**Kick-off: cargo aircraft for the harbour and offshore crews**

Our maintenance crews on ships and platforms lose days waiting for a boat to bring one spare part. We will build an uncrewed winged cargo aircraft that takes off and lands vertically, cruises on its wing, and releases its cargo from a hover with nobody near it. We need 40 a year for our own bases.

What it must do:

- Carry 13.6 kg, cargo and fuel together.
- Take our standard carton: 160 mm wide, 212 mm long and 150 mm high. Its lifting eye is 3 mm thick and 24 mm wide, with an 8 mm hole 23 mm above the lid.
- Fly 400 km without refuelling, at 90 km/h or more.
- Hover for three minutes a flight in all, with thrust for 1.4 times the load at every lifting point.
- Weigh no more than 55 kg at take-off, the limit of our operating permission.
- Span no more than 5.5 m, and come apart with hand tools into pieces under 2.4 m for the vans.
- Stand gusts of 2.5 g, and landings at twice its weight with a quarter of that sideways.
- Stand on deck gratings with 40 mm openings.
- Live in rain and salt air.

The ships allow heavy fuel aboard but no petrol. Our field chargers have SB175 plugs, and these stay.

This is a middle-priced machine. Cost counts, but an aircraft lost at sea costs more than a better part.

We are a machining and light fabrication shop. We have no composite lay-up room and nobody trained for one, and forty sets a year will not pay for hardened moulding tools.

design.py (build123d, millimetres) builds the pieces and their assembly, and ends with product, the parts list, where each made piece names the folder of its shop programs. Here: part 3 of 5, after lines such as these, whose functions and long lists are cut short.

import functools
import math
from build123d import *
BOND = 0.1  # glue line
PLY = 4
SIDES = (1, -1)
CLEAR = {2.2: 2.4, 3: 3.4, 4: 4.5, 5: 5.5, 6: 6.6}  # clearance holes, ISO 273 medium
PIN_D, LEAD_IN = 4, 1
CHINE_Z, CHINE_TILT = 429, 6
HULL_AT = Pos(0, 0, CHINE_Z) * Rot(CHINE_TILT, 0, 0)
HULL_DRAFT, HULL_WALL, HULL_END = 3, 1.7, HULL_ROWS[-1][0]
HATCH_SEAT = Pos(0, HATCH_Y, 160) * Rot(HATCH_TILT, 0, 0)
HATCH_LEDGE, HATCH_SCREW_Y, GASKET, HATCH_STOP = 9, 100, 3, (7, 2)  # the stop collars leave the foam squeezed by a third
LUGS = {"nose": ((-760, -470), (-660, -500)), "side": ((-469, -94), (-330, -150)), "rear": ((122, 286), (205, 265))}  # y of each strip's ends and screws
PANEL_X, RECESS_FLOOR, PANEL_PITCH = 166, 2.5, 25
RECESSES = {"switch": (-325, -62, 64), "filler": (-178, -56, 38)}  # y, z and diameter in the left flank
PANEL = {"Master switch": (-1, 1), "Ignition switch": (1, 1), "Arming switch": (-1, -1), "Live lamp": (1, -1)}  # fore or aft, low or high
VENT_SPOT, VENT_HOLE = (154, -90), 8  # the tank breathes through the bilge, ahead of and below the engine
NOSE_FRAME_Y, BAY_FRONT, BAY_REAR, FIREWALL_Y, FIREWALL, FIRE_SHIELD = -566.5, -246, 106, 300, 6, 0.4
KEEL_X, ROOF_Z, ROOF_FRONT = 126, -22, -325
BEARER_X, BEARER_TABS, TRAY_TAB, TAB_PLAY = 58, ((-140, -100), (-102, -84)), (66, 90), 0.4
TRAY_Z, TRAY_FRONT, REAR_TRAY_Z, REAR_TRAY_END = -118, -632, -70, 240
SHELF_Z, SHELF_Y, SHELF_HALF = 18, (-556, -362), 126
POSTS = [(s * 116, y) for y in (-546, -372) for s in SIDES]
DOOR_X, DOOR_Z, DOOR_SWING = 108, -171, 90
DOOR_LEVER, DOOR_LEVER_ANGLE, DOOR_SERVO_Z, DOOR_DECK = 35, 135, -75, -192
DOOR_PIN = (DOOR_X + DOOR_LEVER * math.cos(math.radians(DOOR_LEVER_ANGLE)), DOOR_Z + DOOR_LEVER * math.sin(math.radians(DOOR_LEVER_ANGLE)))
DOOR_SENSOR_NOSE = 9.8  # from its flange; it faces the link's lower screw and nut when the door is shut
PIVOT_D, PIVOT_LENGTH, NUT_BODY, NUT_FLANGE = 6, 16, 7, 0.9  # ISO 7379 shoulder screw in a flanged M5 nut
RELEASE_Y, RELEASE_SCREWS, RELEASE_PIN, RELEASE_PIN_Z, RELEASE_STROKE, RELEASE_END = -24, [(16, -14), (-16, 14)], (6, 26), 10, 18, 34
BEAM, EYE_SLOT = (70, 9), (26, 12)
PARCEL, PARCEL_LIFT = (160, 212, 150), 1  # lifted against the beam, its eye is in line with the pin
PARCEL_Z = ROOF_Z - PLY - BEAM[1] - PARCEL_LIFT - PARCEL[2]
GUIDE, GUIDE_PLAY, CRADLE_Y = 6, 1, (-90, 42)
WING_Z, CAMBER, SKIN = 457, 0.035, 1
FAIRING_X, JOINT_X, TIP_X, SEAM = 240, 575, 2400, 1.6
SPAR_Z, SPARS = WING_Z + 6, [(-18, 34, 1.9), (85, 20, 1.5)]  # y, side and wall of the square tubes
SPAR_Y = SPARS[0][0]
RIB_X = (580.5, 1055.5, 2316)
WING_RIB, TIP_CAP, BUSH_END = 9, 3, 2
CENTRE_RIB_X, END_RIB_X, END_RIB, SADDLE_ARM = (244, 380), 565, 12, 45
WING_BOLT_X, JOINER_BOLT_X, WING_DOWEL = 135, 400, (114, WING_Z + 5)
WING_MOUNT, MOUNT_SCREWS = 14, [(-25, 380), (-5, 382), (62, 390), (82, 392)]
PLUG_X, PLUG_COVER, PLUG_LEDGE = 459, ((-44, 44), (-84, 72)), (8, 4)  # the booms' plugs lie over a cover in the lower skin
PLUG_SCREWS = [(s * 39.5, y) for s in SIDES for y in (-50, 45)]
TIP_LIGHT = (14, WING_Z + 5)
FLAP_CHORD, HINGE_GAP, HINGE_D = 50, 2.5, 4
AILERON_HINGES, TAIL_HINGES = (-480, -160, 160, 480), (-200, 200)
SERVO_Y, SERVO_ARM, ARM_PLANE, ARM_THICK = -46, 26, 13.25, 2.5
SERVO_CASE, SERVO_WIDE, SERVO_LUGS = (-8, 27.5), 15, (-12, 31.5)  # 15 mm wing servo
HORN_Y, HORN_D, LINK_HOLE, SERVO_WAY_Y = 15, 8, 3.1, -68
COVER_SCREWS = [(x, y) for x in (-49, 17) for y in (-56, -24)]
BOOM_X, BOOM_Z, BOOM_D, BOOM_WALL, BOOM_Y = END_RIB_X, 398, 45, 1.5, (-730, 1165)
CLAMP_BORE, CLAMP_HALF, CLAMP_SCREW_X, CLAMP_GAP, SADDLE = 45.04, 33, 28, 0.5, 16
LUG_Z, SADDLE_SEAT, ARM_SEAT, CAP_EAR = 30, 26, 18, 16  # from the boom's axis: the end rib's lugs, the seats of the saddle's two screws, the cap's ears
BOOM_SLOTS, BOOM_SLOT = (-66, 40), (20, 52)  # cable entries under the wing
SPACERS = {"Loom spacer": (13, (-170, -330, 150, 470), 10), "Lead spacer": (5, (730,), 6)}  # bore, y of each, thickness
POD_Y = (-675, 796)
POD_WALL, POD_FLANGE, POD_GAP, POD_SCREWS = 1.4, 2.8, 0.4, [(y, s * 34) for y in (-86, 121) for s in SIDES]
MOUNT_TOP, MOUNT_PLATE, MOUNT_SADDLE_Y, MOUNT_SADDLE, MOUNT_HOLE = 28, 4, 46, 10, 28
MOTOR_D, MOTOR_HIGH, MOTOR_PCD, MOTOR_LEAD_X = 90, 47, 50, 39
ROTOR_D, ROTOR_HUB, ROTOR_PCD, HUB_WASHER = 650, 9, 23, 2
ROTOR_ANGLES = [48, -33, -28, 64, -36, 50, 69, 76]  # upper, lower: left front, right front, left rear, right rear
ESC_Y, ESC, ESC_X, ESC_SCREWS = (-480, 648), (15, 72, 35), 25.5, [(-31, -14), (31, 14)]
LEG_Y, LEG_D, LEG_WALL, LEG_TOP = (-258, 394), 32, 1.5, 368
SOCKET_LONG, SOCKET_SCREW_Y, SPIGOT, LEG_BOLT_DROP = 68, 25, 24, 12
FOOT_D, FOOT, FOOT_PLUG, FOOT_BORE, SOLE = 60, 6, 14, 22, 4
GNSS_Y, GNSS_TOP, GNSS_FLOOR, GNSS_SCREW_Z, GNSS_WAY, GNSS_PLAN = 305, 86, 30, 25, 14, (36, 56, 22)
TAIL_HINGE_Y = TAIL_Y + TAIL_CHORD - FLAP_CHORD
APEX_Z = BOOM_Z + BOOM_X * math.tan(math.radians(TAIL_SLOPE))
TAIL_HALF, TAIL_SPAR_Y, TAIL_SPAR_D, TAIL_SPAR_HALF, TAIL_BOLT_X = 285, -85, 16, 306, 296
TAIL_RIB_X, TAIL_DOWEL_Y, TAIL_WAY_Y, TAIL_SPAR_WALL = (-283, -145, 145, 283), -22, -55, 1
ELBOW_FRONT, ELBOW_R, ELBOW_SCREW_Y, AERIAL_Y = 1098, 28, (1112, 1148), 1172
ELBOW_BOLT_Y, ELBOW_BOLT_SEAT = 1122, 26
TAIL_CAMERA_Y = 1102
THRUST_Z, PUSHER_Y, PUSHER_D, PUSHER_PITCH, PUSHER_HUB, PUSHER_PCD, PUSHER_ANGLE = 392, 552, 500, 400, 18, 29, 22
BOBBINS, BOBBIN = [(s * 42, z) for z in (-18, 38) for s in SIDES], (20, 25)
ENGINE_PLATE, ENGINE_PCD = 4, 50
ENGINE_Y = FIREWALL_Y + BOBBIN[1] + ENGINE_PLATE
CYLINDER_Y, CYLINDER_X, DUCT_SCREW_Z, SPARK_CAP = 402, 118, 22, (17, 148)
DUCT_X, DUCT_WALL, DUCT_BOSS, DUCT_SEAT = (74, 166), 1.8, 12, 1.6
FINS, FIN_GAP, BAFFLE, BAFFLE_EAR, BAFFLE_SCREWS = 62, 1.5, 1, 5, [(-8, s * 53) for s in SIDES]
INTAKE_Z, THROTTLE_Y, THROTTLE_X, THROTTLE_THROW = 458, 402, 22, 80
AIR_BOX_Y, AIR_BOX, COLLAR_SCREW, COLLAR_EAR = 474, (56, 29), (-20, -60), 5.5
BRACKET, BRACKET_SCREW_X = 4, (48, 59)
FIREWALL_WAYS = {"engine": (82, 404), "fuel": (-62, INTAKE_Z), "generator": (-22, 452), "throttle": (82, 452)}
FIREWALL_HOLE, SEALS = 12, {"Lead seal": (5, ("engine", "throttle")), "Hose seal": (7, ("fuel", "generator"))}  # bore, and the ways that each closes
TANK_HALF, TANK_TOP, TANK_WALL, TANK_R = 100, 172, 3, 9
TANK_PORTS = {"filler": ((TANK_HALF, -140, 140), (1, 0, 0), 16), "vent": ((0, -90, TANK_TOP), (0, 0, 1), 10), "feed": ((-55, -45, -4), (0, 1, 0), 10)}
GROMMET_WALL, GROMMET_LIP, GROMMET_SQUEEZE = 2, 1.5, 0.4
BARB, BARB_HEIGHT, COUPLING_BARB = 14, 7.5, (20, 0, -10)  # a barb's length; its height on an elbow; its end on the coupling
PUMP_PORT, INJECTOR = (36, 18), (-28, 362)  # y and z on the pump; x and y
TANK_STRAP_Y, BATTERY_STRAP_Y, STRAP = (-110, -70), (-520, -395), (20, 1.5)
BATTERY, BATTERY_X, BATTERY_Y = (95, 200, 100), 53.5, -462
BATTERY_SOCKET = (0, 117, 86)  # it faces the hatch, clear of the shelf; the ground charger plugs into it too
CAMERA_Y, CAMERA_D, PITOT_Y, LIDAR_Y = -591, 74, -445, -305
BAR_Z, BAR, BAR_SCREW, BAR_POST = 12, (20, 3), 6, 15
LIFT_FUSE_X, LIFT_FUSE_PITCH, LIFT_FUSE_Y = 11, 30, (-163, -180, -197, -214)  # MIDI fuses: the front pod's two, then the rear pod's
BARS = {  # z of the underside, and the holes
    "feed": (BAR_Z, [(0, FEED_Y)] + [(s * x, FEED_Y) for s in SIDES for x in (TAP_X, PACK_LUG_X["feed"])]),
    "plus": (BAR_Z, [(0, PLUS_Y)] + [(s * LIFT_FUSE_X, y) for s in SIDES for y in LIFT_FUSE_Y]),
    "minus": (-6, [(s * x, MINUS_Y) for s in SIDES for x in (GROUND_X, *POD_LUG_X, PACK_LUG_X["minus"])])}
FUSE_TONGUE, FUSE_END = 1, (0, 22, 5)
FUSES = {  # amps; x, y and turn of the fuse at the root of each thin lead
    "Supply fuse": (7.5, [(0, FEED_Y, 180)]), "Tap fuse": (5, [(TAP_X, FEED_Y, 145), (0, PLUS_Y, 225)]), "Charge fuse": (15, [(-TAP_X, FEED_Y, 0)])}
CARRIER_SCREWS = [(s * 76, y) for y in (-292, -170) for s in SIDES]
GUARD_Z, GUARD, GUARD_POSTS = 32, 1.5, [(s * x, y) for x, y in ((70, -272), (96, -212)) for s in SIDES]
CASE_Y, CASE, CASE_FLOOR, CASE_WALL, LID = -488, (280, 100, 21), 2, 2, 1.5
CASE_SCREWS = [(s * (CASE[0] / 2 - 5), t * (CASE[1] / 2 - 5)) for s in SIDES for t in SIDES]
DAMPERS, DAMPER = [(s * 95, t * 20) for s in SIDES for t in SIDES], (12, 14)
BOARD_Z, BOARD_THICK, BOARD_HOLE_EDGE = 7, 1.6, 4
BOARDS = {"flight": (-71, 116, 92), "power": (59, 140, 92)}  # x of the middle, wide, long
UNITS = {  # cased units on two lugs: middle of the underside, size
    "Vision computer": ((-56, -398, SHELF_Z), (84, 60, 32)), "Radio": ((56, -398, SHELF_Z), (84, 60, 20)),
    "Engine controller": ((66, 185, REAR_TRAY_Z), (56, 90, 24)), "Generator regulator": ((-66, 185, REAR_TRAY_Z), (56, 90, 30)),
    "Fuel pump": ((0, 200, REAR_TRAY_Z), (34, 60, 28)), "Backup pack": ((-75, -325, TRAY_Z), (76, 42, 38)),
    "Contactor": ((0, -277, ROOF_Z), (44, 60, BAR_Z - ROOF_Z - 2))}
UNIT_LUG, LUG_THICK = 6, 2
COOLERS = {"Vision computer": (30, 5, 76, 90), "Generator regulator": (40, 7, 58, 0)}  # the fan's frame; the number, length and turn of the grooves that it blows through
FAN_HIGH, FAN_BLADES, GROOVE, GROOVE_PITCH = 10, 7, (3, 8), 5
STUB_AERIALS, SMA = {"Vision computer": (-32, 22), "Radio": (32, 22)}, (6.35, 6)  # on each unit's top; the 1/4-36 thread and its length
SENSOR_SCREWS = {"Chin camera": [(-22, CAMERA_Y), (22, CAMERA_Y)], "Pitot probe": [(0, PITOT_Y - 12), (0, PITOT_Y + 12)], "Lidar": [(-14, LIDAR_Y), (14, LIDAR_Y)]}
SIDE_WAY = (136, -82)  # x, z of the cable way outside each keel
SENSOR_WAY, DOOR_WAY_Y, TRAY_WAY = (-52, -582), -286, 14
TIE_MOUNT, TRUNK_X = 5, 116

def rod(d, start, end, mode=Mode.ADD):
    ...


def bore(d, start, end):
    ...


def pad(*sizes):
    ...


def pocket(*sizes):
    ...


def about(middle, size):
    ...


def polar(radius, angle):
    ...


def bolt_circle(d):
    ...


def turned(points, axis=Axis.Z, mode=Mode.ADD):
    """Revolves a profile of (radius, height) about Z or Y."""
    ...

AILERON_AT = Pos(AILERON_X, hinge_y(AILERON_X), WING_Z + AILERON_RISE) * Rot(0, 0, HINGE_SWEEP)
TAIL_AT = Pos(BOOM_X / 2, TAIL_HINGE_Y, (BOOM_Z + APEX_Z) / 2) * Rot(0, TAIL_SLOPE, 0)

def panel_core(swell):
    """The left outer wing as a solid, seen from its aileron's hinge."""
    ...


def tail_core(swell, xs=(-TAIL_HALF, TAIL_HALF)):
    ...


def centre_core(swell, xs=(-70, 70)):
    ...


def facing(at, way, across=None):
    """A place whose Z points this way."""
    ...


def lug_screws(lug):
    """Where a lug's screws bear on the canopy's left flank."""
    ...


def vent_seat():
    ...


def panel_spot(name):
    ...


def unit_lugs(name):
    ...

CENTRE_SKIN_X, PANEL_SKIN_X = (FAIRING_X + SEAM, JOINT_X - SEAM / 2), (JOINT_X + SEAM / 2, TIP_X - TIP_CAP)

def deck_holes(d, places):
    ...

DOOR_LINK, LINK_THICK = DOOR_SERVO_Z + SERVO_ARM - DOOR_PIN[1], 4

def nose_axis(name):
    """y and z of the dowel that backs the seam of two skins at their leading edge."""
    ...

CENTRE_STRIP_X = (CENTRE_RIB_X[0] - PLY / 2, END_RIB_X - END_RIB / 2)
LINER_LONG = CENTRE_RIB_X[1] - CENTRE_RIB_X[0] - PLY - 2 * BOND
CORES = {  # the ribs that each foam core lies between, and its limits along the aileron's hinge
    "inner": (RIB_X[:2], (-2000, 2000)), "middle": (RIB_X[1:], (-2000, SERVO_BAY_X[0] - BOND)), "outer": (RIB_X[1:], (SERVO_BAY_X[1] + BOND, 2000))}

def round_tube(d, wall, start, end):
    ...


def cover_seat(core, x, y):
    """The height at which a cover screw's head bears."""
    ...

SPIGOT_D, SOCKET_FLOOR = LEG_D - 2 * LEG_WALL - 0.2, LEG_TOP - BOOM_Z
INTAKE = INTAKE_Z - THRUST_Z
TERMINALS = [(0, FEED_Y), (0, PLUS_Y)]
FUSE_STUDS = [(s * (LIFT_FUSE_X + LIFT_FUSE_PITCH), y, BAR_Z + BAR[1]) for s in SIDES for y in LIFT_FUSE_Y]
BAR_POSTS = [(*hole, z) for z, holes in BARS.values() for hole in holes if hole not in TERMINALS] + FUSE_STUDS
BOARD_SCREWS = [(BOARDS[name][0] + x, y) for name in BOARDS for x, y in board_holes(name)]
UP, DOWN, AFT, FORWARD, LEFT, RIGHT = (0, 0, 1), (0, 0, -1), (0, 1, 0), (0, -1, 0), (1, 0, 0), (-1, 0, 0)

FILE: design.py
def make_speed_controller():
    thick, long, high = ESC
    with BuildPart() as controller:
        pad((0, thick), about(0, long), about(0, high), 3, Axis.X)
        for z in range(-12, 13, 4):
            pocket((thick - 3, 20), (-50, 50), about(z, 2))
        with Locations(*(facing((thick, y, z), LEFT) for y, z in ESC_SCREWS)):
            CounterBoreHole(CLEAR[2.2] / 2, 2.4, thick - 4.5)
    return controller.part


def make_servo_case():
    with BuildPart() as case:
        pad(about(0, SERVO_WIDE), SERVO_CASE, (-22, 8), 1.5)
        pad(about(0, SERVO_WIDE - 3), (SERVO_LUGS[0] - 3.5, SERVO_LUGS[1] + 3.5), (0, LUG_THICK), 2)
        deck_holes(3.2, [(0, y) for y in SERVO_LUGS])
        bore(6, (0, 0, 0), (0, 0, 8))
    return case.part

def lever(shaft_from):
    with BuildPart() as arm:
        rod(5.95, (0, 0, shaft_from), (0, 0, ARM_PLANE))
        rod(10, (0, 0, 8.1), (0, 0, ARM_PLANE + ARM_THICK / 2))
        with BuildSketch(Plane.XY.offset(ARM_PLANE)):
            with Locations((0, SERVO_ARM / 2)):
                SlotCenterToCenter(SERVO_ARM, 7, rotation=90)
        extrude(amount=ARM_THICK / 2, both=True)
        deck_holes(LINK_HOLE, [(0, SERVO_ARM)])
    return arm.part


def make_servo_arm():
    return lever(0.1)


def make_throttle_lever():
    return lever(-2)


CLEVIS = 7.6


def make_clevis():
    with BuildPart() as clevis:
        pad((-3, 3), (-3.2, 12), about(0, CLEVIS), 2)
        rod(5.6, (0, 10, 0), (0, 20, 0))
        pocket((-4, 4), (-4, 9), about(0, ARM_THICK + 0.4))
        bore(3, (0, 11, 0), (0, 20, 0))
        deck_holes(3, [(0, 0)])
    return clevis.part


def make_hinge_fork():
    with BuildPart() as fork:
        rod(HINGE_D, (0, -18, 0), (0, 1.5, 0))
        pocket((-0.75, 0.75), (-2.4, 3), (-3, 3))
        rod(1.2, (-1, 0, 0), (1, 0, 0))
    return fork.part


def make_hinge_eye():
    with BuildPart() as eye:
        rod(HINGE_D, (0, 2.7, 0), (0, 20, 0))
        pad((-0.7, 0.7), (-1.6, 5), (-1.6, 1.6), 1.5, Axis.X)
        bore(1.3, (-1, 0, 0), (1, 0, 0))
    return eye.part


def make_engine():
    """An opposed twin with its throttle body on top, drawn from the thrust line"""
    with BuildPart() as engine:
        turned([(0, ENGINE_Y), (33, ENGINE_Y), (33, 440), (20, 456), (20, 484), (0, 484)], Axis.Y)
        pad((-42, 42), about(CYLINDER_Y, 56), (-27, 27), 6, Axis.X)
        rod(42, (-CYLINDER_X, CYLINDER_Y, 0), (CYLINDER_X, CYLINDER_Y, 0))
        rod(SPARK_CAP[0], (-SPARK_CAP[1], CYLINDER_Y, 0), (SPARK_CAP[1], CYLINDER_Y, 0))
        for s in SIDES:
            for x in range(68, CYLINDER_X - 10, 6):
                pad(about(s * x, 2), about(CYLINDER_Y, FINS), about(0, FINS), 12, Axis.X)
            pad((s * (CYLINDER_X - 9), s * CYLINDER_X), about(CYLINDER_Y, 58), (-29, 29), 12, Axis.X)
            pad(about(s * 54, 20), about(CYLINDER_Y, 30), (-26, 0), 4)
            for z in about(0, 2 * DUCT_SCREW_Z):
                bore(4, (s * CYLINDER_X, CYLINDER_Y, z), (s * (CYLINDER_X - 8), CYLINDER_Y, z))
        pad((-14, 14), (346, 374), (20, INTAKE + 14), 8, Axis.Y)
        rod(26, (0, 360, INTAKE), (0, AIR_BOX_Y - AIR_BOX[0] + 4, INTAKE))
        rod(11, (0, THROTTLE_Y, INTAKE), (THROTTLE_X - ARM_PLANE + 8, THROTTLE_Y, INTAKE))
        rod(10, (0, INJECTOR[1], INTAKE), (*INJECTOR, INTAKE))
        bore(18, (0, 380, INTAKE), (0, 440, INTAKE))
        bore(6, (0, THROTTLE_Y, INTAKE), (30, THROTTLE_Y, INTAKE))
        bore(15, (0, 420, 0), (0, 490, 0))
        for x, z in bolt_circle(ENGINE_PCD):
            bore(6, (x, ENGINE_Y, z), (x, ENGINE_Y + 14, z))
    return engine.part


def make_generator_stator():
    with BuildPart() as stator:
        turned([(20, 462), (29, 462), (29, 484), (20, 484)], Axis.Y)
    return stator.part


def make_crankshaft():
    """With the generator's magnet bell and the propeller's hub"""
    with BuildPart() as shaft:
        turned([(0, 421), (7.47, 421), (7.47, 484.2), (30, 484.2), (30, 467), (34, 467), (34, 489), (13, 494), (13, PUSHER_Y - 18), (22, PUSHER_Y - 13),
                (22, PUSHER_Y), (4.95, PUSHER_Y), (4.95, PUSHER_Y + 14), (0, PUSHER_Y + 14)], Axis.Y)
        with Locations(*(PUSHER_AT * Pos(x, y, PUSHER_HUB) for x, y in bolt_circle(PUSHER_PCD))):
            Hole(2, 12)
    return shaft.part


PUSHER_AT = Pos(0, PUSHER_Y + PUSHER_HUB) * Rot(90, 0, PUSHER_ANGLE)


def make_muffler():
    with BuildPart() as muffler:
        rod(36, (-70, CYLINDER_Y, -54), (70, CYLINDER_Y, -54))
        fillet(muffler.edges().filter_by(GeomType.CIRCLE), 5)
        for s in SIDES:
            rod(17, (s * 54, CYLINDER_Y, -26), (s * 54, CYLINDER_Y, -50))
        round_tube(15, 1, (0, CYLINDER_Y, -54), (0, CYLINDER_Y + 70, -64))
    return muffler.part


def bobbin(d, long, thread, depth):
    with BuildPart() as mount:
        turned([(0, 0), (d / 2, 0), (d / 2, 2), (0.42 * d, long / 2), (d / 2, long - 2), (d / 2, long), (0, long)])
        with Locations((0, 0, 0), (0, 0, long)):
            Hole(thread / 2, depth)
    return mount.part


def fan(size):
    with BuildPart() as frame:
        pad(about(0, size), about(0, size), (0, FAN_HIGH), 3)
        bore(size - 2, (0, 0, 0), (0, 0, FAN_HIGH))
        rod(size / 2, (0, 0, 0), (0, 0, FAN_HIGH))
        with Locations((0, 0, FAN_HIGH / 2)), PolarLocations(0.3 * size, FAN_BLADES):
            Box(size / 4, size / 5, 0.8, rotation=(45, 0, 0))
    return frame.part


def cased_unit(name):
    wide, long, high = UNITS[name][1]
    with BuildPart() as unit:
        pad(about(0, wide), about(0, long), (0, high), 4)
        pad(about(0, wide + 2 * UNIT_LUG + 10), (-6, 6), (0, LUG_THICK), 4)
        deck_holes(CLEAR[3], [(s * (wide / 2 + UNIT_LUG), 0) for s in SIDES])
        if name in COOLERS:
            size, grooves, length, turn = COOLERS[name]
            with Locations(Pos(0, 0, high - GROOVE[1] / 2) * Rot(0, 0, turn)), GridLocations(GROOVE_PITCH, 0, grooves, 1):
                Box(GROOVE[0], length, GROOVE[1], mode=Mode.SUBTRACT)
            add(Pos(0, 0, high) * fan(size))
        if name == "Fuel pump":
            fillet(unit.edges().group_by(Axis.Z)[-1], 3)
            for y in about(0, long):
                rod(5, (0, y, PUMP_PORT[1]), (0, math.copysign(PUMP_PORT[0], y), PUMP_PORT[1]))
        for x, y in TERMINALS if name == "Contactor" else ():
            y -= UNITS[name][0][1]
            rod(16, (x, y, high), (x, y, high + 2))
            bore(BAR_SCREW, (x, y, high + 2), (x, y, high - 8))
        if name in STUB_AERIALS:
            rod(SMA[0], (*STUB_AERIALS[name], high), (*STUB_AERIALS[name], high + SMA[1]))
    return unit.part


def sensor_holes(name):
    for x, y in SENSOR_SCREWS[name]:
        bore(3, (x, y, 0), (x, y, -7))


def make_chin_camera():
    r = CAMERA_D / 2
    with BuildPart() as camera:
        rod(CAMERA_D, (0, CAMERA_Y, 0), (0, CAMERA_Y, -78))
        fillet(camera.edges().group_by(Axis.Z)[0], r - 9)
        bore(14, (0, CAMERA_Y, -76), (0, CAMERA_Y, -80))
        sensor_holes("Chin camera")
    return camera.part


def make_pitot_probe():
    """A streamlined mast; its tube lies level in flight."""
    heel = Vector(0, PITOT_Y - 14, -116)
    ahead = Vector(0, *polar(1, 180 - CHINE_TILT))
    with BuildPart() as probe:
        pad((-9, 9), about(PITOT_Y, 38), (-57, 0), 5.5)
        for y, z, long in ((PITOT_Y, -57, 14), (heel.Y, heel.Z, 10)):
            with BuildSketch(Plane.XY.offset(z)):
                with Locations((0, y)):
                    Ellipse(long * 0.4, long)
        loft()
        rod(10, heel - ahead * 14, heel + ahead * 26)
        round_tube(6, 1.5, heel + ahead * 26, heel + ahead * 84)
        sensor_holes("Pitot probe")
    return probe.part


def make_lidar():
    with BuildPart() as lidar:
        pad((-20, 20), about(LIDAR_Y, 28), (-77, 0), 5.5)
        for s in SIDES:
            bore(14, (s * 9, LIDAR_Y, -74), (s * 9, LIDAR_Y, -80))
        sensor_holes("Lidar")
    return lidar.part


def revolved(*points):
    with BuildPart() as piece:
        turned(points)
    return piece.part


def panel_switch(keyed):
    with BuildPart() as switch:
        turned([(0, -24), (6, -24), (6, 0), (8.5, 0), (8, 3), (0, 3)])
        if keyed:
            pad((-8, 8), (-1, 1), (2, 19), 4, Axis.Y)
        else:
            rod(4, (0, 0, 1), (4, 0, 17))
    return switch.part


def make_live_lamp():
    return revolved((0, -24), (6, -24), (6, 0), (8.5, 0), (8, 3), (4, 5), (0, 5.5))


def tank_fitting(port):
    """Its stem squeezes the grommet, and its barb catches behind it. All but the feed are elbows, which point along X."""
    hole, under, straight = TANK_PORTS[port][2] / 2, -TANK_WALL - GROMMET_LIP, port == "feed"
    r, way = hole - GROMMET_WALL + GROMMET_SQUEEZE, hole - 2
    head, top = (hole / 2, BARB) if straight else (hole / 2 + 1.5, BARB_HEIGHT + hole / 2 + 1)
    with BuildPart() as fitting:
        turned([(0, under - 3), (r - 0.6, under - 3), (r + 0.5, under), (r, under), (r, GROMMET_LIP), (hole + 2, GROMMET_LIP), (hole + 2, 3), (head, 3), (head, top), (0, top)])
        if not straight:
            round_tube(hole, 1.25, (0, 0, BARB_HEIGHT), (BARB, 0, BARB_HEIGHT))
        bore(way + 1, (0, 0, under - 3), (0, 0, top if straight else top - 1.5))
    return fitting.part


def make_fuel_coupling():
    """It passes the recess's floor from inside; its barb points along X."""
    with BuildPart() as coupling:
        turned([(0, -16), (8, -16), (8, -RECESS_FLOOR), (6, -RECESS_FLOOR), (6, 8), (4.5, 8), (4.5, 10), (5.2, 10.5), (5.2, 15), (4.5, 16), (0, 16)])
        round_tube(8, 1, (0, 0, COUPLING_BARB[2]), COUPLING_BARB)
        bore(6.4, (0, 0, -14), (0, 0, 16))
    return coupling.part


def make_vent_outlet():
    return revolved((1.5, -BARB), (2.5, -BARB), (2.5, -4), (VENT_HOLE / 2, -4), (VENT_HOLE / 2, 0), (7, 0), (7, 1), (2.5, 3), (2.5, 10), (1.5, 10))


def firewall_seal(name):
    """Drawn free: the hole squeezes its waist, and its lips press on the firewall and the shield."""
    r, bore_r, thick = FIREWALL_HOLE / 2 + GROMMET_SQUEEZE, SEALS[name][0] / 2, FIREWALL + FIRE_SHIELD
    low, high = GROMMET_SQUEEZE, thick - GROMMET_SQUEEZE
    return revolved((bore_r, -GROMMET_LIP), (r + 2, -GROMMET_LIP), (r + 2, low), (r, low), (r, high), (r + 0.6, high), (r + 0.6, thick), (r - 0.5, thick + GROMMET_LIP), (bore_r, thick + GROMMET_LIP))


def stub_aerial(long):
    return revolved((0, SMA[1]), (SMA[0] / 2, SMA[1]), (SMA[0] / 2, 0), (4.5, 0), (4.5, 14), (3.5, long - 1), (2.5, long), (0, long))


def tank_grommet(port):
    r, under = TANK_PORTS[port][2] / 2, -TANK_WALL - GROMMET_LIP
    return revolved((r - GROMMET_WALL, under), (r, under), (r + 0.8, -TANK_WALL), (r, -TANK_WALL), (r, 0), (r + 2, 0), (r + 2, GROMMET_LIP), (r - GROMMET_WALL, GROMMET_LIP))


def strap(half, zs, corner=0):
    """A closed band; its top corners follow what it holds."""
    with BuildPart() as band:
        for grow, mode in ((STRAP[1], Mode.ADD), (0, Mode.SUBTRACT)):
            with BuildSketch(Plane.XZ) as outline:
                with Locations((0, sum(zs) / 2)):
                    Rectangle(2 * (half + grow), zs[1] - zs[0] + 2 * grow)
                if corner + grow:
                    fillet(outline.vertices().group_by(Axis.Y)[-1], corner + grow)
            extrude(amount=STRAP[0] / 2, both=True, mode=mode)
    return band.part


def make_battery():
    with BuildPart() as battery:
        pad(about(0, BATTERY[0]), about(0, BATTERY[1]), (0, BATTERY[2]), 6)
        pad((-29, 29), (BATTERY[1] / 2, BATTERY_SOCKET[1] + 14), (BATTERY_SOCKET[2] - 35, BATTERY_SOCKET[2]), 3, Axis.Y)  # SB175
    return battery.part


def make_rivet_nut():
    return revolved((2.5, -10), (NUT_BODY / 2, -10), (NUT_BODY / 2, 0), (5, 0), (5, NUT_FLANGE), (2.6, NUT_FLANGE), (2.6, -3), (2.5, -3))


def make_pivot_nut():
    """The pivot's shoulder is tightened on its flange, so neither the frame nor the door is clamped."""
    return revolved((2.5, -8), (NUT_BODY / 2, -8), (NUT_BODY / 2, 0), (5.5, 0), (5.5, NUT_FLANGE), (2.5, NUT_FLANGE))


def make_door_pivot():
    r = PIVOT_D / 2
    with BuildPart() as screw:
        turned([(0, -9.5), (2, -9.5), (2.5, -9), (2.5, 0), (r, 0), (r, PIVOT_LENGTH), (5, PIVOT_LENGTH), (5, PIVOT_LENGTH + 4.5), (0, PIVOT_LENGTH + 4.5)])
        with BuildSketch(Plane.XY.offset(PIVOT_LENGTH + 4.5)):
            RegularPolygon(1.5, 6, major_radius=False)
        extrude(amount=-2.5, mode=Mode.SUBTRACT)
    return screw.part


def spring_pin():
    r = PIN_D / 2
    return revolved((1.2, 0), (r - 0.2, 0), (r, 0.4), (r, 7.6), (r - 0.2, 8), (1.2, 8))


def bar_fuse():
    with BuildPart() as fuse:
        pad((-6, 6), (-6, 12), (0, FUSE_TONGUE), 5)
        pad((-4, 4), (8, FUSE_END[1]), (0, 9), 2, Axis.Y)
        Hole(CLEAR[BAR_SCREW] / 2)
    return fuse.part


def make_lift_fuse():  # MIDI, to ISO 8820-5
    with BuildPart() as fuse:
        pad((-6, LIFT_FUSE_PITCH + 6), (-6, 6), (0, FUSE_TONGUE), 3)
        pad(about(LIFT_FUSE_PITCH / 2, 16), (-6, 6), (0, 7), 1.5)
        deck_holes(CLEAR[BAR_SCREW], [(0, 0), (LIFT_FUSE_PITCH, 0)])
    return fuse.part


def make_receiver():
    return revolved((0, 0), (15, 0), (15, 14), (13.5, 16), (13, 46), (10, 50), (0, 50))


def make_aerial():
    return revolved((0, -9), (3.175, -9), (3.175, 0), (5, 0), (5, 22), (4, 26), (2.6, 94), (1.5, 96), (0, 96))


def make_tail_camera():
    return revolved((0, -14), (7, -14), (7, 18), (5, 18), (5, 16.5), (0, 17.5))


def make_tip_light():
    return revolved((0, -12), (5, -12), (5, 0), (7, 0), (6.5, 2.5), (4, 5), (0, 6))


def make_door_sensor():
    return revolved((0, -DOOR_SENSOR_NOSE), (2.5, -DOOR_SENSOR_NOSE), (2.5, 0), (4, 0), (4, 2), (2.5, 2), (2.5, 10), (0, 10))


def make_tie_mount():
    with BuildPart() as mount:
        pad((-9, 9), (-9, 9), (0, 1.5), 2)
        pad((-4, 4), (-5, 5), (0, 5))
        pocket((-5, 5), (-2.5, 2.5), (1.5, 3.5))
    return mount.part


def make_release_case():
    d, long = RELEASE_PIN
    with BuildPart() as case:
        pad((-22, 22), (-19, RELEASE_END), (0, 24), 4)
        pocket(about(0, EYE_SLOT[0]), (-4, 4), (0, 21), 1)
        bore(d + 0.05, (0, -long / 2, RELEASE_PIN_Z), (0, long / 2 + RELEASE_STROKE, RELEASE_PIN_Z))
        with Locations(*RELEASE_SCREWS):
            Hole(2, 8)
    return case.part


def make_release_pin():
    d, long = RELEASE_PIN
    with BuildPart() as pin:
        rod(d, (0, -long / 2, RELEASE_PIN_Z), (0, long / 2, RELEASE_PIN_Z))
        chamfer(pin.edges().sort_by(Axis.Y)[0], LEAD_IN)
    return pin.part


def make_parcel():
    eye = ROOF_Z + RELEASE_PIN_Z - PARCEL_LIFT - PARCEL_Z
    with BuildPart() as parcel:
        Box(*PARCEL, align=(Align.CENTER, Align.CENTER, Align.MIN))
        pad((-12, 12), (-1.5, 1.5), (PARCEL[2] - 20, eye + 10), 10, Axis.Y)
        bore(RELEASE_PIN[0] + 2 * PARCEL_LIFT, (0, -2, eye), (0, 2, eye))
    return parcel.part


HEADS = {"ISO4762": {3: (5.5, 3), 4: (7, 4), 5: (8.5, 5), 6: (10, 6)}, "ISO7380": {3: (5.7, 1.65), 4: (7.6, 2.2), 5: (9.5, 2.75), 6: (10.5, 3.3)}, "TAPPING": {2.2: (4.2, 1.8)}}
NUTS = {"ISO10511": {3: (5.5, 4), 4: (7, 5)}, "ISO4032": {3: (5.5, 2.4), 6: (10, 5.2)}, "ISO4035": {12: (18, 6)}}
WASHERS, SPRING_WASHER = {4: (4.3, 9, 0.8), 5: (5.3, 10, 1), 6: (6.4, 12, 1.6)}, 0.5


@functools.cache
def standard(name):
    """A screw, nut, washer, insert or pin, by its standard's name."""
    kind, size = name.split()
    d, long, *_ = [float(v) for v in size.lstrip("M").split("x")] + [0]
    with BuildPart() as part:
        if kind in HEADS:
            r, high = HEADS[kind][d][0] / 2, HEADS[kind][d][1]
            crown = [(r, 0.9 * high), (0.92 * r, high)] if kind == "ISO4762" else [(r, 0.2 * high), (0.8 * r, 0.65 * high), (0.45 * r, high)]
            turned([(0, -long), (0.38 * d, -long), (d / 2, 0.12 * d - long), (d / 2, 0), (r, 0), *crown, (0, high)])
            with BuildSketch(Plane.XY.offset(high)):
                RegularPolygon(0.4 * r, 6)
            extrude(amount=-0.6 * high, mode=Mode.SUBTRACT)
        elif kind in NUTS:
            with BuildSketch():
                RegularPolygon(NUTS[kind][d][0] / 2, 6, major_radius=False)
                Circle(d / 2, mode=Mode.SUBTRACT)
            extrude(amount=NUTS[kind][d][1])
        elif kind in ("ISO7089", "DIN137"):
            hole, outside, thick = WASHERS[d]
            round_tube(outside, (outside - hole) / 2, (0, 0, 0), (0, 0, thick if kind == "ISO7089" else SPRING_WASHER))
        elif kind == "INSERT":
            round_tube(d + 1, 0.5, (0, 0, 0), (0, 0, -long))
        else:
            rod(d, (0, 0, 0), (0, 0, -long if kind == "ROD" else long))
    return part.part


# Where the copies stand

def opposite(place):
    """The place on the right for a piece that is symmetric about its own YZ plane."""
    plane = Plane(place)
    flip = lambda v: Vector(-v.X, v.Y, v.Z)
    return Plane(flip(plane.origin), -flip(plane.x_dir), flip(plane.z_dir)).location


def paired(*places):
    return [*places, *map(opposite, places)]


def within(frames, *places):
    return [frame * place for frame in frames for place in places or [Location()]]


def on_deck(points, z, way=UP):
    return [HULL_AT * facing((x, y, z), way, LEFT) for x, y in points]


BOOMS = paired(Pos(BOOM_X, 0, BOOM_Z))
PODS = [boom * Pos(0, y) for y in POD_Y for boom in BOOMS]
SLEEVES = [boom * Pos(0, y) for y in ESC_Y for boom in BOOMS]
HALVES = (Location(), Rot(0, 180, 0))
MOTORS = within(PODS, *HALVES)
ROTORS = [motor * Pos(0, 0, MOUNT_TOP + MOTOR_HIGH) * Rot(0, 0, angle * SIDES[k % 2]) for k, (motor, angle) in enumerate(zip(MOTORS, ROTOR_ANGLES))]
ROTOR_HANDS = ["Rotor CW", "Rotor CCW", "Rotor CCW", "Rotor CW", "Rotor CCW", "Rotor CW", "Rotor CW", "Rotor CCW"]
LEGS = within(BOOMS, *(Pos(0, y) for y in LEG_Y))
AILERONS, TAILS = paired(AILERON_AT), paired(TAIL_AT)
ENGINE_AT = Pos(0, 0, THRUST_Z)
RELEASE_AT = HULL_AT * Pos(0, RELEASE_Y, ROOF_Z)
THROTTLE_AT = Pos(THROTTLE_X, THROTTLE_Y, INTAKE_Z) * Rot(0, 180, 0)


def linkage_places(throw):
    """Servo, arm, lever and pushrod of one linkage, from the hinge that it works, turned by throw."""
    servo = facing((-ARM_PLANE, SERVO_Y, 0), LEFT, DOWN)
    y, z = polar(SERVO_ARM, throw - 90)
    eyes = [facing((0, SERVO_Y + y, z), LEFT, DOWN), facing((0, y, z), LEFT, UP)]
    return {"Servo case": [servo], "Servo arm": [servo * Rot(0, 0, throw - 90)], "Throttle lever": [facing((ARM_PLANE, 0, 0), RIGHT, DOWN) * Rot(0, 0, -throw - 90)],
            "Clevis": eyes, "Clevis screw": within(eyes, Pos(0, 0, CLEVIS / 2)), "Clevis nut": within(eyes, facing((0, 0, -CLEVIS / 2), DOWN)),
            "Pushrod": [facing((0, y - 13, z), AFT)], "Pushrod nut": within(eyes, facing((0, 20, 0), AFT))}

def layout():
    wing, level, shut = Pos(0, 0, WING_Z), linkage_places(0), linkage_places(-THROTTLE_THROW / 2)
    at = {name: paired(*within([AILERON_AT], *level[name])) + within(TAILS, *level[name]) + within([THROTTLE_AT], *shut[name]) for name in level}
    at["Throttle lever"] = at["Throttle lever"][-1:]

    # Fuselage
    for name in ("Belly", "Canopy", "Hatch", "Hatch frame", "Front frame", "Rear frame", "Nose frame", "Roof", "Cargo beam", "Battery tray", "Rear tray", "Shelf", "Switch recess", "Tank", "Bus carrier",
                 "Filler recess", "Front cargo guide", "Rear cargo guide"):
        at[name] = [HULL_AT]
    at["Firewall"] = at["Fire shield"] = [Location()]
    at["Keel"] = paired(HULL_AT * Pos(KEEL_X))
    at["Engine bearer"], at["Cargo cradle"] = paired(HULL_AT * Pos(BEARER_X)), [HULL_AT * Pos(0, y) for y in CRADLE_Y]
    for name, (d, ways) in SEALS.items():
        at[name] = [facing((FIREWALL_WAYS[way][0], FIREWALL_Y + FIRE_SHIELD, FIREWALL_WAYS[way][1]), FORWARD) for way in ways]
    at["Hatch gasket"] = [HULL_AT * HATCH_SEAT]
    at["Hatch insert"] = within(at["Hatch gasket"], *(Pos(0, s * HATCH_SCREW_Y) for s in SIDES))
    at["Hatch screw"] = within(at["Hatch insert"], Pos(0, 0, HATCH_STOP[1] + 2))
    at["Canopy screw"] = paired(*(HULL_AT * seat.location for lug in LUGS for seat in lug_screws(lug)))
    at["Lug insert"] = within(at["Canopy screw"], Pos(0, 0, -HULL_WALL - 0.6))
    door_servo = HULL_AT * facing((DOOR_PIN[0], BAY_FRONT, DOOR_SERVO_Z), AFT, DOWN)
    at["Servo case"] += paired(door_servo)
    at["Servo arm"] += paired(door_servo * Rot(0, 0, 90))
    at["Servo screw"] = within(at["Servo case"], *(Pos(0, y, LUG_THICK) for y in SERVO_LUGS))
    at["Servo insert"] = within(at["Servo case"][:4] + at["Servo case"][5:], *(Pos(0, y) for y in SERVO_LUGS))
    at["Pivot nut"] = paired(*(HULL_AT * facing((DOOR_X, y, DOOR_Z), way) for y, way in ((BAY_FRONT, AFT), (BAY_REAR, FORWARD))))
    at["Door pivot"] = within(at["Pivot nut"], Pos(0, 0, NUT_FLANGE))
    at["Door link"] = paired(HULL_AT * facing((DOOR_PIN[0], BAY_FRONT + ARM_PLANE + ARM_THICK / 2 + 0.2, DOOR_PIN[1]), AFT, RIGHT))
    at["Link nut"] = within(at["Door link"], *(facing((0, y, -ARM_THICK - 0.4), DOWN) for y in (0, DOOR_LINK)))
    at["Link screw"] = within(at["Door link"], *(Pos(0, y, LINK_THICK) for y in (0, DOOR_LINK)))
    at["Door sensor"] = paired(HULL_AT * facing((DOOR_PIN[0], BAY_FRONT - PLY, DOOR_PIN[1]), FORWARD))
    at["Release case"] = at["Release pin"] = [RELEASE_AT]
    at["Release screw"] = [RELEASE_AT * facing((x, y, -PLY), DOWN) for x, y in RELEASE_SCREWS]
    at["Parcel"] = [HULL_AT * Pos(0, RELEASE_Y, PARCEL_Z)]
    for name in PANEL:
        at[name] = [HULL_AT * facing((PANEL_X, *panel_spot(name)), LEFT, UP)]
    at["Switch nut"] = within([at[name][0] for name in PANEL], facing((0, 0, -RECESS_FLOOR), DOWN))
    at["Tie mount"] = [HULL_AT * facing(*place) for host, *place in TIES.values()]

    # Equipment
    for name, (middle, size) in UNITS.items():
        at[name] = [HULL_AT * Pos(middle)]
    at["Deck insert"] = [place for name in UNITS for place in on_deck(unit_lugs(name), UNITS[name][0][2])] + on_deck(CARRIER_SCREWS, ROOF_Z)
    at["Deck screw"] = within(at["Deck insert"], Pos(0, 0, LUG_THICK))
    for name in SENSOR_SCREWS:
        at[name] = [HULL_AT * Pos(0, 0, TRAY_Z - PLY)]
    at["Sensor screw"] = on_deck(sum(SENSOR_SCREWS.values(), []), TRAY_Z)
    at["Battery"] = on_deck([(s * BATTERY_X, BATTERY_Y) for s in SIDES], TRAY_Z)
    at["Battery strap"], at["Tank strap"] = (on_deck([(0, y) for y in ys], 0) for ys in (BATTERY_STRAP_Y, TANK_STRAP_Y))
    for (fitting, grommet), (point, way, d), barb in zip(TANK_FITTINGS.items(), TANK_PORTS.values(), (DOWN, LEFT, LEFT)):
        at[fitting] = at[grommet] = [HULL_AT * facing(point, way, barb)]
    at["Fuel coupling"] = at["Coupling nut"] = [HULL_AT * facing((PANEL_X, *RECESSES["filler"][:2]), LEFT, UP)]
    at["Vent outlet"] = [HULL_AT * vent_seat().location]
    at["Feed bar"], at["Plus bar"], at["Minus bar"] = (on_deck([(0, 0)], z) for z, holes in BARS.values())
    at["Bar nut"] = [HULL_AT * Pos(x, y, top - NUTS["ISO4032"][BAR_SCREW][1]) for x, y, top in BAR_POSTS]
    fuses = {name: rows for name, (amps, rows) in FUSES.items()} | {"Lift fuse": [(s * LIFT_FUSE_X, y, 90 - 90 * s) for s in SIDES for y in LIFT_FUSE_Y]}
    for name, rows in fuses.items():
        at[name] = [HULL_AT * Pos(x, y, BAR_Z + BAR[1]) * Rot(0, 0, turn) for x, y, turn in rows]
    fused = [(x, y) for rows in fuses.values() for x, y, turn in rows]
    at["Bar washer"] = [HULL_AT * Pos(*hole, z + BAR[1] + FUSE_TONGUE * (hole in fused)) for z, holes in BARS.values() for hole in holes]
    at["Bar washer"] += [HULL_AT * Pos(x, y, z + FUSE_TONGUE) for x, y, z in FUSE_STUDS]
    at["Bar screw"] = within(at["Bar washer"], Pos(0, 0, SPRING_WASHER))
    at["Bus guard"], at["Guard insert"], at["Guard screw"] = on_deck([(0, 0)], GUARD_Z), on_deck(GUARD_POSTS, GUARD_Z), on_deck(GUARD_POSTS, GUARD_Z + GUARD)
    at["Cellular aerial"], at["Transponder aerial"] = (within(at[name], Pos(*place, UNITS[name][1][2])) for name, place in STUB_AERIALS.items())
    at["Shelf post"] = on_deck(POSTS, TRAY_Z)
    at["Post screw"] = on_deck(POSTS, TRAY_Z - PLY, DOWN) + on_deck(POSTS, SHELF_Z)
    at["Avionics case"] = case = [CASE_AT]
    at["Avionics lid"] = within(case, Pos(0, 0, CASE[2]))
    at["Lid screw"] = within(at["Avionics lid"], *(Pos(x, y, LID) for x, y in CASE_SCREWS))
    at["Flight board"], at["Power board"] = (within(case, Pos(x, 0, BOARD_Z)) for x, wide, long in BOARDS.values())
    at["Board screw"] = within(case, *(Pos(x, y, BOARD_Z + BOARD_THICK) for x, y in BOARD_SCREWS))
    at["Damper"] = within(case, *(Pos(x, y, -DAMPER[1]) for x, y in DAMPERS))
    at["Case screw"] = within(at["Damper"], Pos(0, 0, DAMPER[1] + CASE_FLOOR))
    at["Damper screw"] = within(at["Damper"], facing((0, 0, -PLY), DOWN))

    # Engine
    for name in ("Engine", "Generator stator", "Crankshaft", "Muffler", "Engine plate", "Throttle bracket"):
        at[name] = [ENGINE_AT]
    at["Engine bobbin"] = within([ENGINE_AT], *(facing((x, FIREWALL_Y, z), AFT) for x, z in BOBBINS))
    at["Bobbin screw"] = within(at["Engine bobbin"], Pos(0, 0, BOBBIN[1] + ENGINE_PLATE))
    at["Firewall washer"] = within(at["Engine bobbin"], facing((0, 0, -FIREWALL), DOWN))
    at["Firewall screw"] = within(at["Firewall washer"], Pos(0, 0, WASHERS[6][2]))
    at["Engine screw"] = within([ENGINE_AT], *(facing((x, ENGINE_Y - ENGINE_PLATE, z), FORWARD) for x, z in bolt_circle(ENGINE_PCD)))
    at["Bracket screw"] = within([ENGINE_AT], *(facing((x, ENGINE_Y - ENGINE_PLATE, INTAKE), FORWARD) for x in BRACKET_SCREW_X))
    at["Cooling duct"] = within([ENGINE_AT * Pos(0, CYLINDER_Y)], *HALVES)
    at["Duct screw"] = within(at["Cooling duct"], *(facing((CYLINDER_X + DUCT_SEAT, 0, s * DUCT_SCREW_Z), LEFT) for s in SIDES))
    at["Duct baffle"] = at["Cooling duct"]
    at["Baffle screw"] = within(at["Cooling duct"], *(facing((DUCT_X[0] - BAFFLE, y, z), RIGHT) for y, z in BAFFLE_SCREWS))
    at["Air box"] = [Pos(0, AIR_BOX_Y, INTAKE_Z)]
    at["Collar screw"], at["Collar nut"] = (within(at["Air box"], facing((*COLLAR_SCREW, way[2] * COLLAR_EAR), way)) for way in (UP, DOWN))
    at["Pusher"] = [ENGINE_AT * PUSHER_AT]
    at["Pusher washer"] = within(at["Pusher"], Rot(180, 0, 0))
    at["Pusher screw"] = within(at["Pusher washer"], *(Pos(x, y, HUB_WASHER) for x, y in bolt_circle(PUSHER_PCD)))

    # Wing
    at["Main spar"], at["Rear spar"] = ([Pos(0, y, SPAR_Z)] for y, side, wall in SPARS)
    at["Wing mount"] = paired(Pos(WING_BOLT_X))
    at["Mount washer"] = paired(*(facing((KEEL_X - PLY / 2, y, z), RIGHT) for y, z in MOUNT_SCREWS))
    at["Mount screw"] = within(at["Mount washer"], Pos(0, 0, WASHERS[5][2]))
    at["Main spar bolt"], at["Rear spar bolt"] = (paired(Pos(WING_BOLT_X, y, SPAR_Z + side / 2)) for y, side, wall in SPARS)
    at["Main spar block"], at["Rear spar block"] = (paired(Pos(WING_BOLT_X, y, SPAR_Z)) for y, side, wall in SPARS)
    at["Joiner block"] = paired(Pos(JOINER_BOLT_X, SPAR_Y, SPAR_Z))
    at["Joiner bolt"] = within(at["Joiner block"], facing((0, 0, -SPARS[0][1] / 2), DOWN))
    at["Centre rib"] = paired(*(Pos(x) for x in CENTRE_RIB_X))
    at["End rib"] = paired(Pos(END_RIB_X))
    at["Main spar collar"] = at["Rear spar collar"] = paired(Pos(END_RIB_X - SADDLE_ARM))
    at["Centre liner"] = paired(*(Pos(x + PLY / 2 + BOND + LINER_LONG / 2) for x in CENTRE_RIB_X))
    at["Centre nose strip"] = paired(Pos(sum(CENTRE_STRIP_X) / 2, *nose_axis("centre")))
    at["Plug frame"] = at["Plug cover"] = paired(wing * Pos(PLUG_X))
    at["Plug cover screw"] = within(at["Plug cover"], *(facing((x, y, cover_seat(centre_core, x, y)), DOWN) for x, y in PLUG_SCREWS))
    at["Centre upper skin"] = paired(wing * Pos(sum(CENTRE_SKIN_X) / 2))
    at["Joiner"] = at["Mid spar"] = at["Tip spar"] = at["Spar bush"] = within(at["Main spar"], Location(), Rot(0, 0, 180))
    for name, x in zip(RIBS, RIB_X):
        at[name] = paired(Pos(x))
    at["Wing dowel"] = paired(facing((RIB_X[0] + WING_RIB / 2, *WING_DOWEL), RIGHT))
    at["Wing hinge spar"] = [hinge * Pos(0, -HINGE_GAP - PLY / 2) * Rot(0, 0, turn) for hinge, turn in zip(AILERONS, (0, 180))]
    at["Tip light"] = paired(facing((TIP_X, *TIP_LIGHT), LEFT))
    at["Aileron"], at["Horn"] = AILERONS, AILERONS + TAILS
    at["Hinge fork"] = at["Hinge eye"] = within(AILERONS, *(Pos(x) for x in AILERON_HINGES)) + within(TAILS, *(Pos(x) for x in TAIL_HINGES))
    wing_cover, tail_cover = ([facing((x, y, cover_seat(core, x, y)), DOWN) for x, y in COVER_SCREWS] for core in (panel_core, tail_core))
    at["Cover screw"] = paired(*within([AILERON_AT], *wing_cover)) + within(TAILS, *tail_cover)
    handed = {"Door": HULL_AT, "Side lug": HULL_AT, "Rear lug": HULL_AT, "Nose lug": HULL_AT, "Upper fairing": Location(), "Lower fairing": Location(),
              "Centre lower skin": wing, "Wing upper skin": wing, "Wing lower skin": wing, "Tip cap": Pos(TIP_X), "Aileron servo frame": AILERON_AT,
              "Aileron servo cover": AILERON_AT, "Elbow": Pos(BOOM_X, TAIL_HINGE_Y, BOOM_Z), **{f"{name.capitalize()} core": Location() for name in CORES}}
    for name, place in handed.items():
        at[name + " left"], at[name + " right"] = [place], [opposite(place)]

    # Booms
    at["Boom"], at["Controller sleeve"], at["Motor mount"], at["Leg socket"] = BOOMS, SLEEVES, MOTORS, LEGS
    at["Cable bush"] = within(BOOMS, *(Pos(0, y) for y in BOOM_SLOTS))
    at["Boom doubler"], at["Port bush"] = BOOMS, within(SLEEVES, *HALVES)
    for name, (d, ys, thick) in SPACERS.items():
        at[name] = within(BOOMS, *(facing((0, y, 0), AFT) for y in ys))
    at["Saddle"] = at["Saddle cap"] = [boom * Pos(0, y) * Rot(0, 0, turn) for boom, turn in zip(BOOMS, (0, 180)) for y, side, wall in SPARS]
    at["Arm screw"] = within(at["Saddle"], facing((-SADDLE_ARM, 0, ARM_SEAT), DOWN))
    at["Saddle screw"] = within(at["Saddle"], facing((0, 0, SADDLE_SEAT), DOWN))
    at["Cap screw"] = within(at["Saddle"], *(facing((s * CLAMP_SCREW_X, 0, -CAP_EAR), DOWN) for s in SIDES))
    at["Boom pin"] = within(BOOMS, Pos(0, SPARS[1][0], -CLAMP_BORE / 2 - 4))
    at["Speed controller"] = within(within(SLEEVES, *HALVES), Pos(ESC_X))
    at["Controller screw"] = within(at["Speed controller"], *(facing((4.5, y, z), LEFT) for y, z in ESC_SCREWS))
    at["Motor stator"] = within(MOTORS, Pos(0, 0, MOUNT_TOP))
    at["Motor bell"] = within(ROTORS, Pos(0, 0, -MOTOR_HIGH))
    at["Motor screw"] = within(MOTORS, *(facing((x, y, MOUNT_TOP - MOUNT_PLATE), DOWN) for x, y in bolt_circle(MOTOR_PCD)))
    at["Clamp screw"] = within(MOTORS, *(Pos(CLAMP_SCREW_X, s * MOUNT_SADDLE_Y, MOUNT_TOP) for s in SIDES))
    at["Mount pin"] = within(PODS, facing((0, MOUNT_SADDLE_Y, MOUNT_TOP), DOWN))
    at["Front pod half"], at["Rear pod half"] = within(MOTORS[:4], Pos(POD_GAP / 2)), within(MOTORS[4:], Pos(POD_GAP / 2))
    at["Pod screw"], at["Pod nut"] = (within(PODS, *(facing((way[0] * (POD_FLANGE + POD_GAP / 2), y, z), way) for y, z in POD_SCREWS)) for way in (RIGHT, LEFT))
    upright = [rotor * Pos(0, 0, k % 2 * ROTOR_HUB) * HALVES[k % 2] for k, rotor in enumerate(ROTORS)]
    for name in ("Rotor CW", "Rotor CCW"):
        at[name] = [place for place, hand in zip(upright, ROTOR_HANDS) if hand == name]
    at["Rotor washer"] = within(ROTORS, Pos(0, 0, ROTOR_HUB))
    at["Rotor screw"] = within(at["Rotor washer"], *(Pos(x, y, HUB_WASHER) for x, y in bolt_circle(ROTOR_PCD)))
    at["Rivet nut"] = within(LEGS, *(facing((0, s * SOCKET_SCREW_Y, -BOOM_D / 2), DOWN) for s in SIDES))
    at["Socket screw"] = within(LEGS, *(facing((0, s * SOCKET_SCREW_Y, SOCKET_FLOOR), DOWN) for s in SIDES))
    at["Leg"] = at["Sole"] = within(LEGS, Pos(0, 0, -BOOM_Z))
    at["Foot"] = within(at["Leg"], Pos(0, 0, SOLE))
    at["Leg bolt"], at["Leg nut"] = (within(at["Leg"], facing((way[0] * LEG_D / 2, 0, LEG_TOP - LEG_BOLT_DROP), way)) for way in (RIGHT, LEFT))
    at["Receiver bracket"] = at["Receiver housing"] = within(BOOMS, Pos(0, GNSS_Y))
    at["Receiver"] = within(at["Receiver bracket"], Pos(0, 0, GNSS_FLOOR))
    at["Housing screw"] = within(at["Receiver bracket"], *(facing((way[0] * (GNSS_PLAN[2] + 0.02), 0, GNSS_SCREW_Z), way) for way in (LEFT, RIGHT)))

    # Tail
    for name in ("Tail upper skin", "Tail lower skin", "Tail hinge spar", "Tail servo frame", "Tail servo cover", "Ruddervator"):
        at[name] = TAILS
    at["Tail spar"] = within(TAILS, Pos(0, TAIL_SPAR_Y))
    at["Tail rib"] = within(TAILS, *(Pos(x) for x in TAIL_RIB_X))
    at["Tail dowel"] = within(TAILS, *(facing((s * (TAIL_HALF - 6), TAIL_DOWEL_Y, 0), (s, 0, 0)) for s in (-1, 1)))
    at["Tail bolt"], at["Tail nut"] = (within(at["Tail spar"], *(facing((s * TAIL_BOLT_X, 0, 11 * way[2]), way) for s in SIDES)) for way in (UP, DOWN))
    at["Elbow screw"], at["Elbow nut"] = (within(BOOMS, *(facing(((7 + WASHERS[4][2]) * way[0], y, -32), way) for y in ELBOW_SCREW_Y)) for way in (RIGHT, LEFT))
    at["Elbow bolt"], at["Elbow bolt nut"] = (within(BOOMS, facing(((ELBOW_BOLT_SEAT + WASHERS[4][2]) * way[0], ELBOW_BOLT_Y, 0), way)) for way in (RIGHT, LEFT))
    at["Elbow washer"] = within(at["Elbow screw"] + at["Elbow nut"] + at["Elbow bolt"] + at["Elbow bolt nut"], Pos(0, 0, -WASHERS[4][2]))
    at["Tail nose strip"] = within(TAILS, Pos(0, *nose_axis("tail")))
    at["Apex"] = [Pos(0, TAIL_HINGE_Y, APEX_Z)]
    at["Tail camera"] = [facing((0, TAIL_CAMERA_Y, APEX_Z), FORWARD)]
    at["Aerial"] = [BOOMS[0] * Pos(0, AERIAL_Y, ELBOW_R + 4)]
    return at


RIBS = ["Rib " + letter for letter in "ABC"]
TANK_FITTINGS = {"Fuel inlet": "Inlet grommet", "Tank vent": "Vent grommet", "Fuel outlet": "Outlet grommet"}
CASE_AT, LID_Z = HULL_AT * Pos(0, CASE_Y, SHELF_Z + DAMPER[1]), SHELF_Z + DAMPER[1] + CASE[2] + LID
HANDS = ("left", "right")
RIM_STRIPS = [f"{name.capitalize()} lug {hand}" for name in LUGS for hand in HANDS]
ROTOR_NAMES = [f"{hand} {end} {level} rotor" for end in ("front", "rear") for hand in HANDS for level in ("upper", "lower")]
LINKAGES = ["left aileron", "right aileron", "left ruddervator", "right ruddervator", "throttle"]
LINKAGE_AT = AILERONS + TAILS + [THROTTLE_AT]
DOORS = ["left door", "right door"]
TIES = {  # bonded cable tie mounts: the copy that carries each, its place, the way it faces and the way the bundle runs
    "shelf": ("Shelf-1", (0, -375, SHELF_Z), UP, AFT), "lid": ("Avionics lid-1", (0, CASE_Y, LID_Z), UP, AFT),
    "nose": ("Nose frame-1", (SENSOR_WAY[0], NOSE_FRAME_Y, -14.5), FORWARD, UP), "vent": ("Keel-1", (KEEL_X + PLY / 2, VENT_SPOT[1], -42), LEFT, UP)}
TIES |= {f"{hand} {name}": row for k, (hand, s) in enumerate(zip(HANDS, SIDES)) for name, row in {
    **{f"{place} roof": ("Roof-1", (s * TRUNK_X, y, ROOF_Z), UP, AFT) for place, y in (("front", -290), ("middle", -236), ("rear", -60))},
    "lid": ("Avionics lid-1", (s * 131, CASE_Y + 32, LID_Z), UP, AFT), "frame": ("Front frame-1", (s * 32, BAY_FRONT - PLY, -48), FORWARD, LEFT),
    **{f"{place} keel": (f"Keel-{k + 1}", (s * (KEEL_X + PLY / 2), y, SIDE_WAY[1]), (s, 0, 0), AFT) for place, y in (("front", -140), ("middle", -40), ("rear", 60))}}.items()}


# Names of copies

def one(name, k=0):
    return f"{name}-{k + 1}"


def share(k, parts, *names):
    """The k-th of so many equal shares of these pieces' copies."""
    return [one(name, i) for name in names for count in [len(PLACES[name]) // parts] for i in range(k * count, (k + 1) * count)]


def every(*names):
    return share(0, 1, *names)


def rotor_copy(k):
    return one(ROTOR_HANDS[k], ROTOR_HANDS[:k].count(ROTOR_HANDS[k]))


def flap_copy(k):
    return one("Aileron", k) if k < 2 else one("Ruddervator", k - 2)


def hinges(k, *names):
    counts = [len(AILERON_HINGES)] * 2 + [len(TAIL_HINGES)] * 2
    return [one(name, sum(counts[:k]) + i) for name in names for i in range(counts[k])]


def deck(piece, *units):
    """The inserts or screws of these cased units; the bus carrier's come last."""
    rows = {name: (2 * k, 2 * k + 2) for k, name in enumerate(UNITS)} | {"Bus carrier": (2 * len(UNITS), None)}
    return [copy for unit in units for copy in every(piece)[slice(*rows[unit])]]


DECKS = {"Roof": ("Contactor", "Bus carrier"), "Battery tray": ("Backup pack",), "Rear tray": ("Engine controller", "Generator regulator", "Fuel pump"), "Shelf": ("Vision computer", "Radio")}
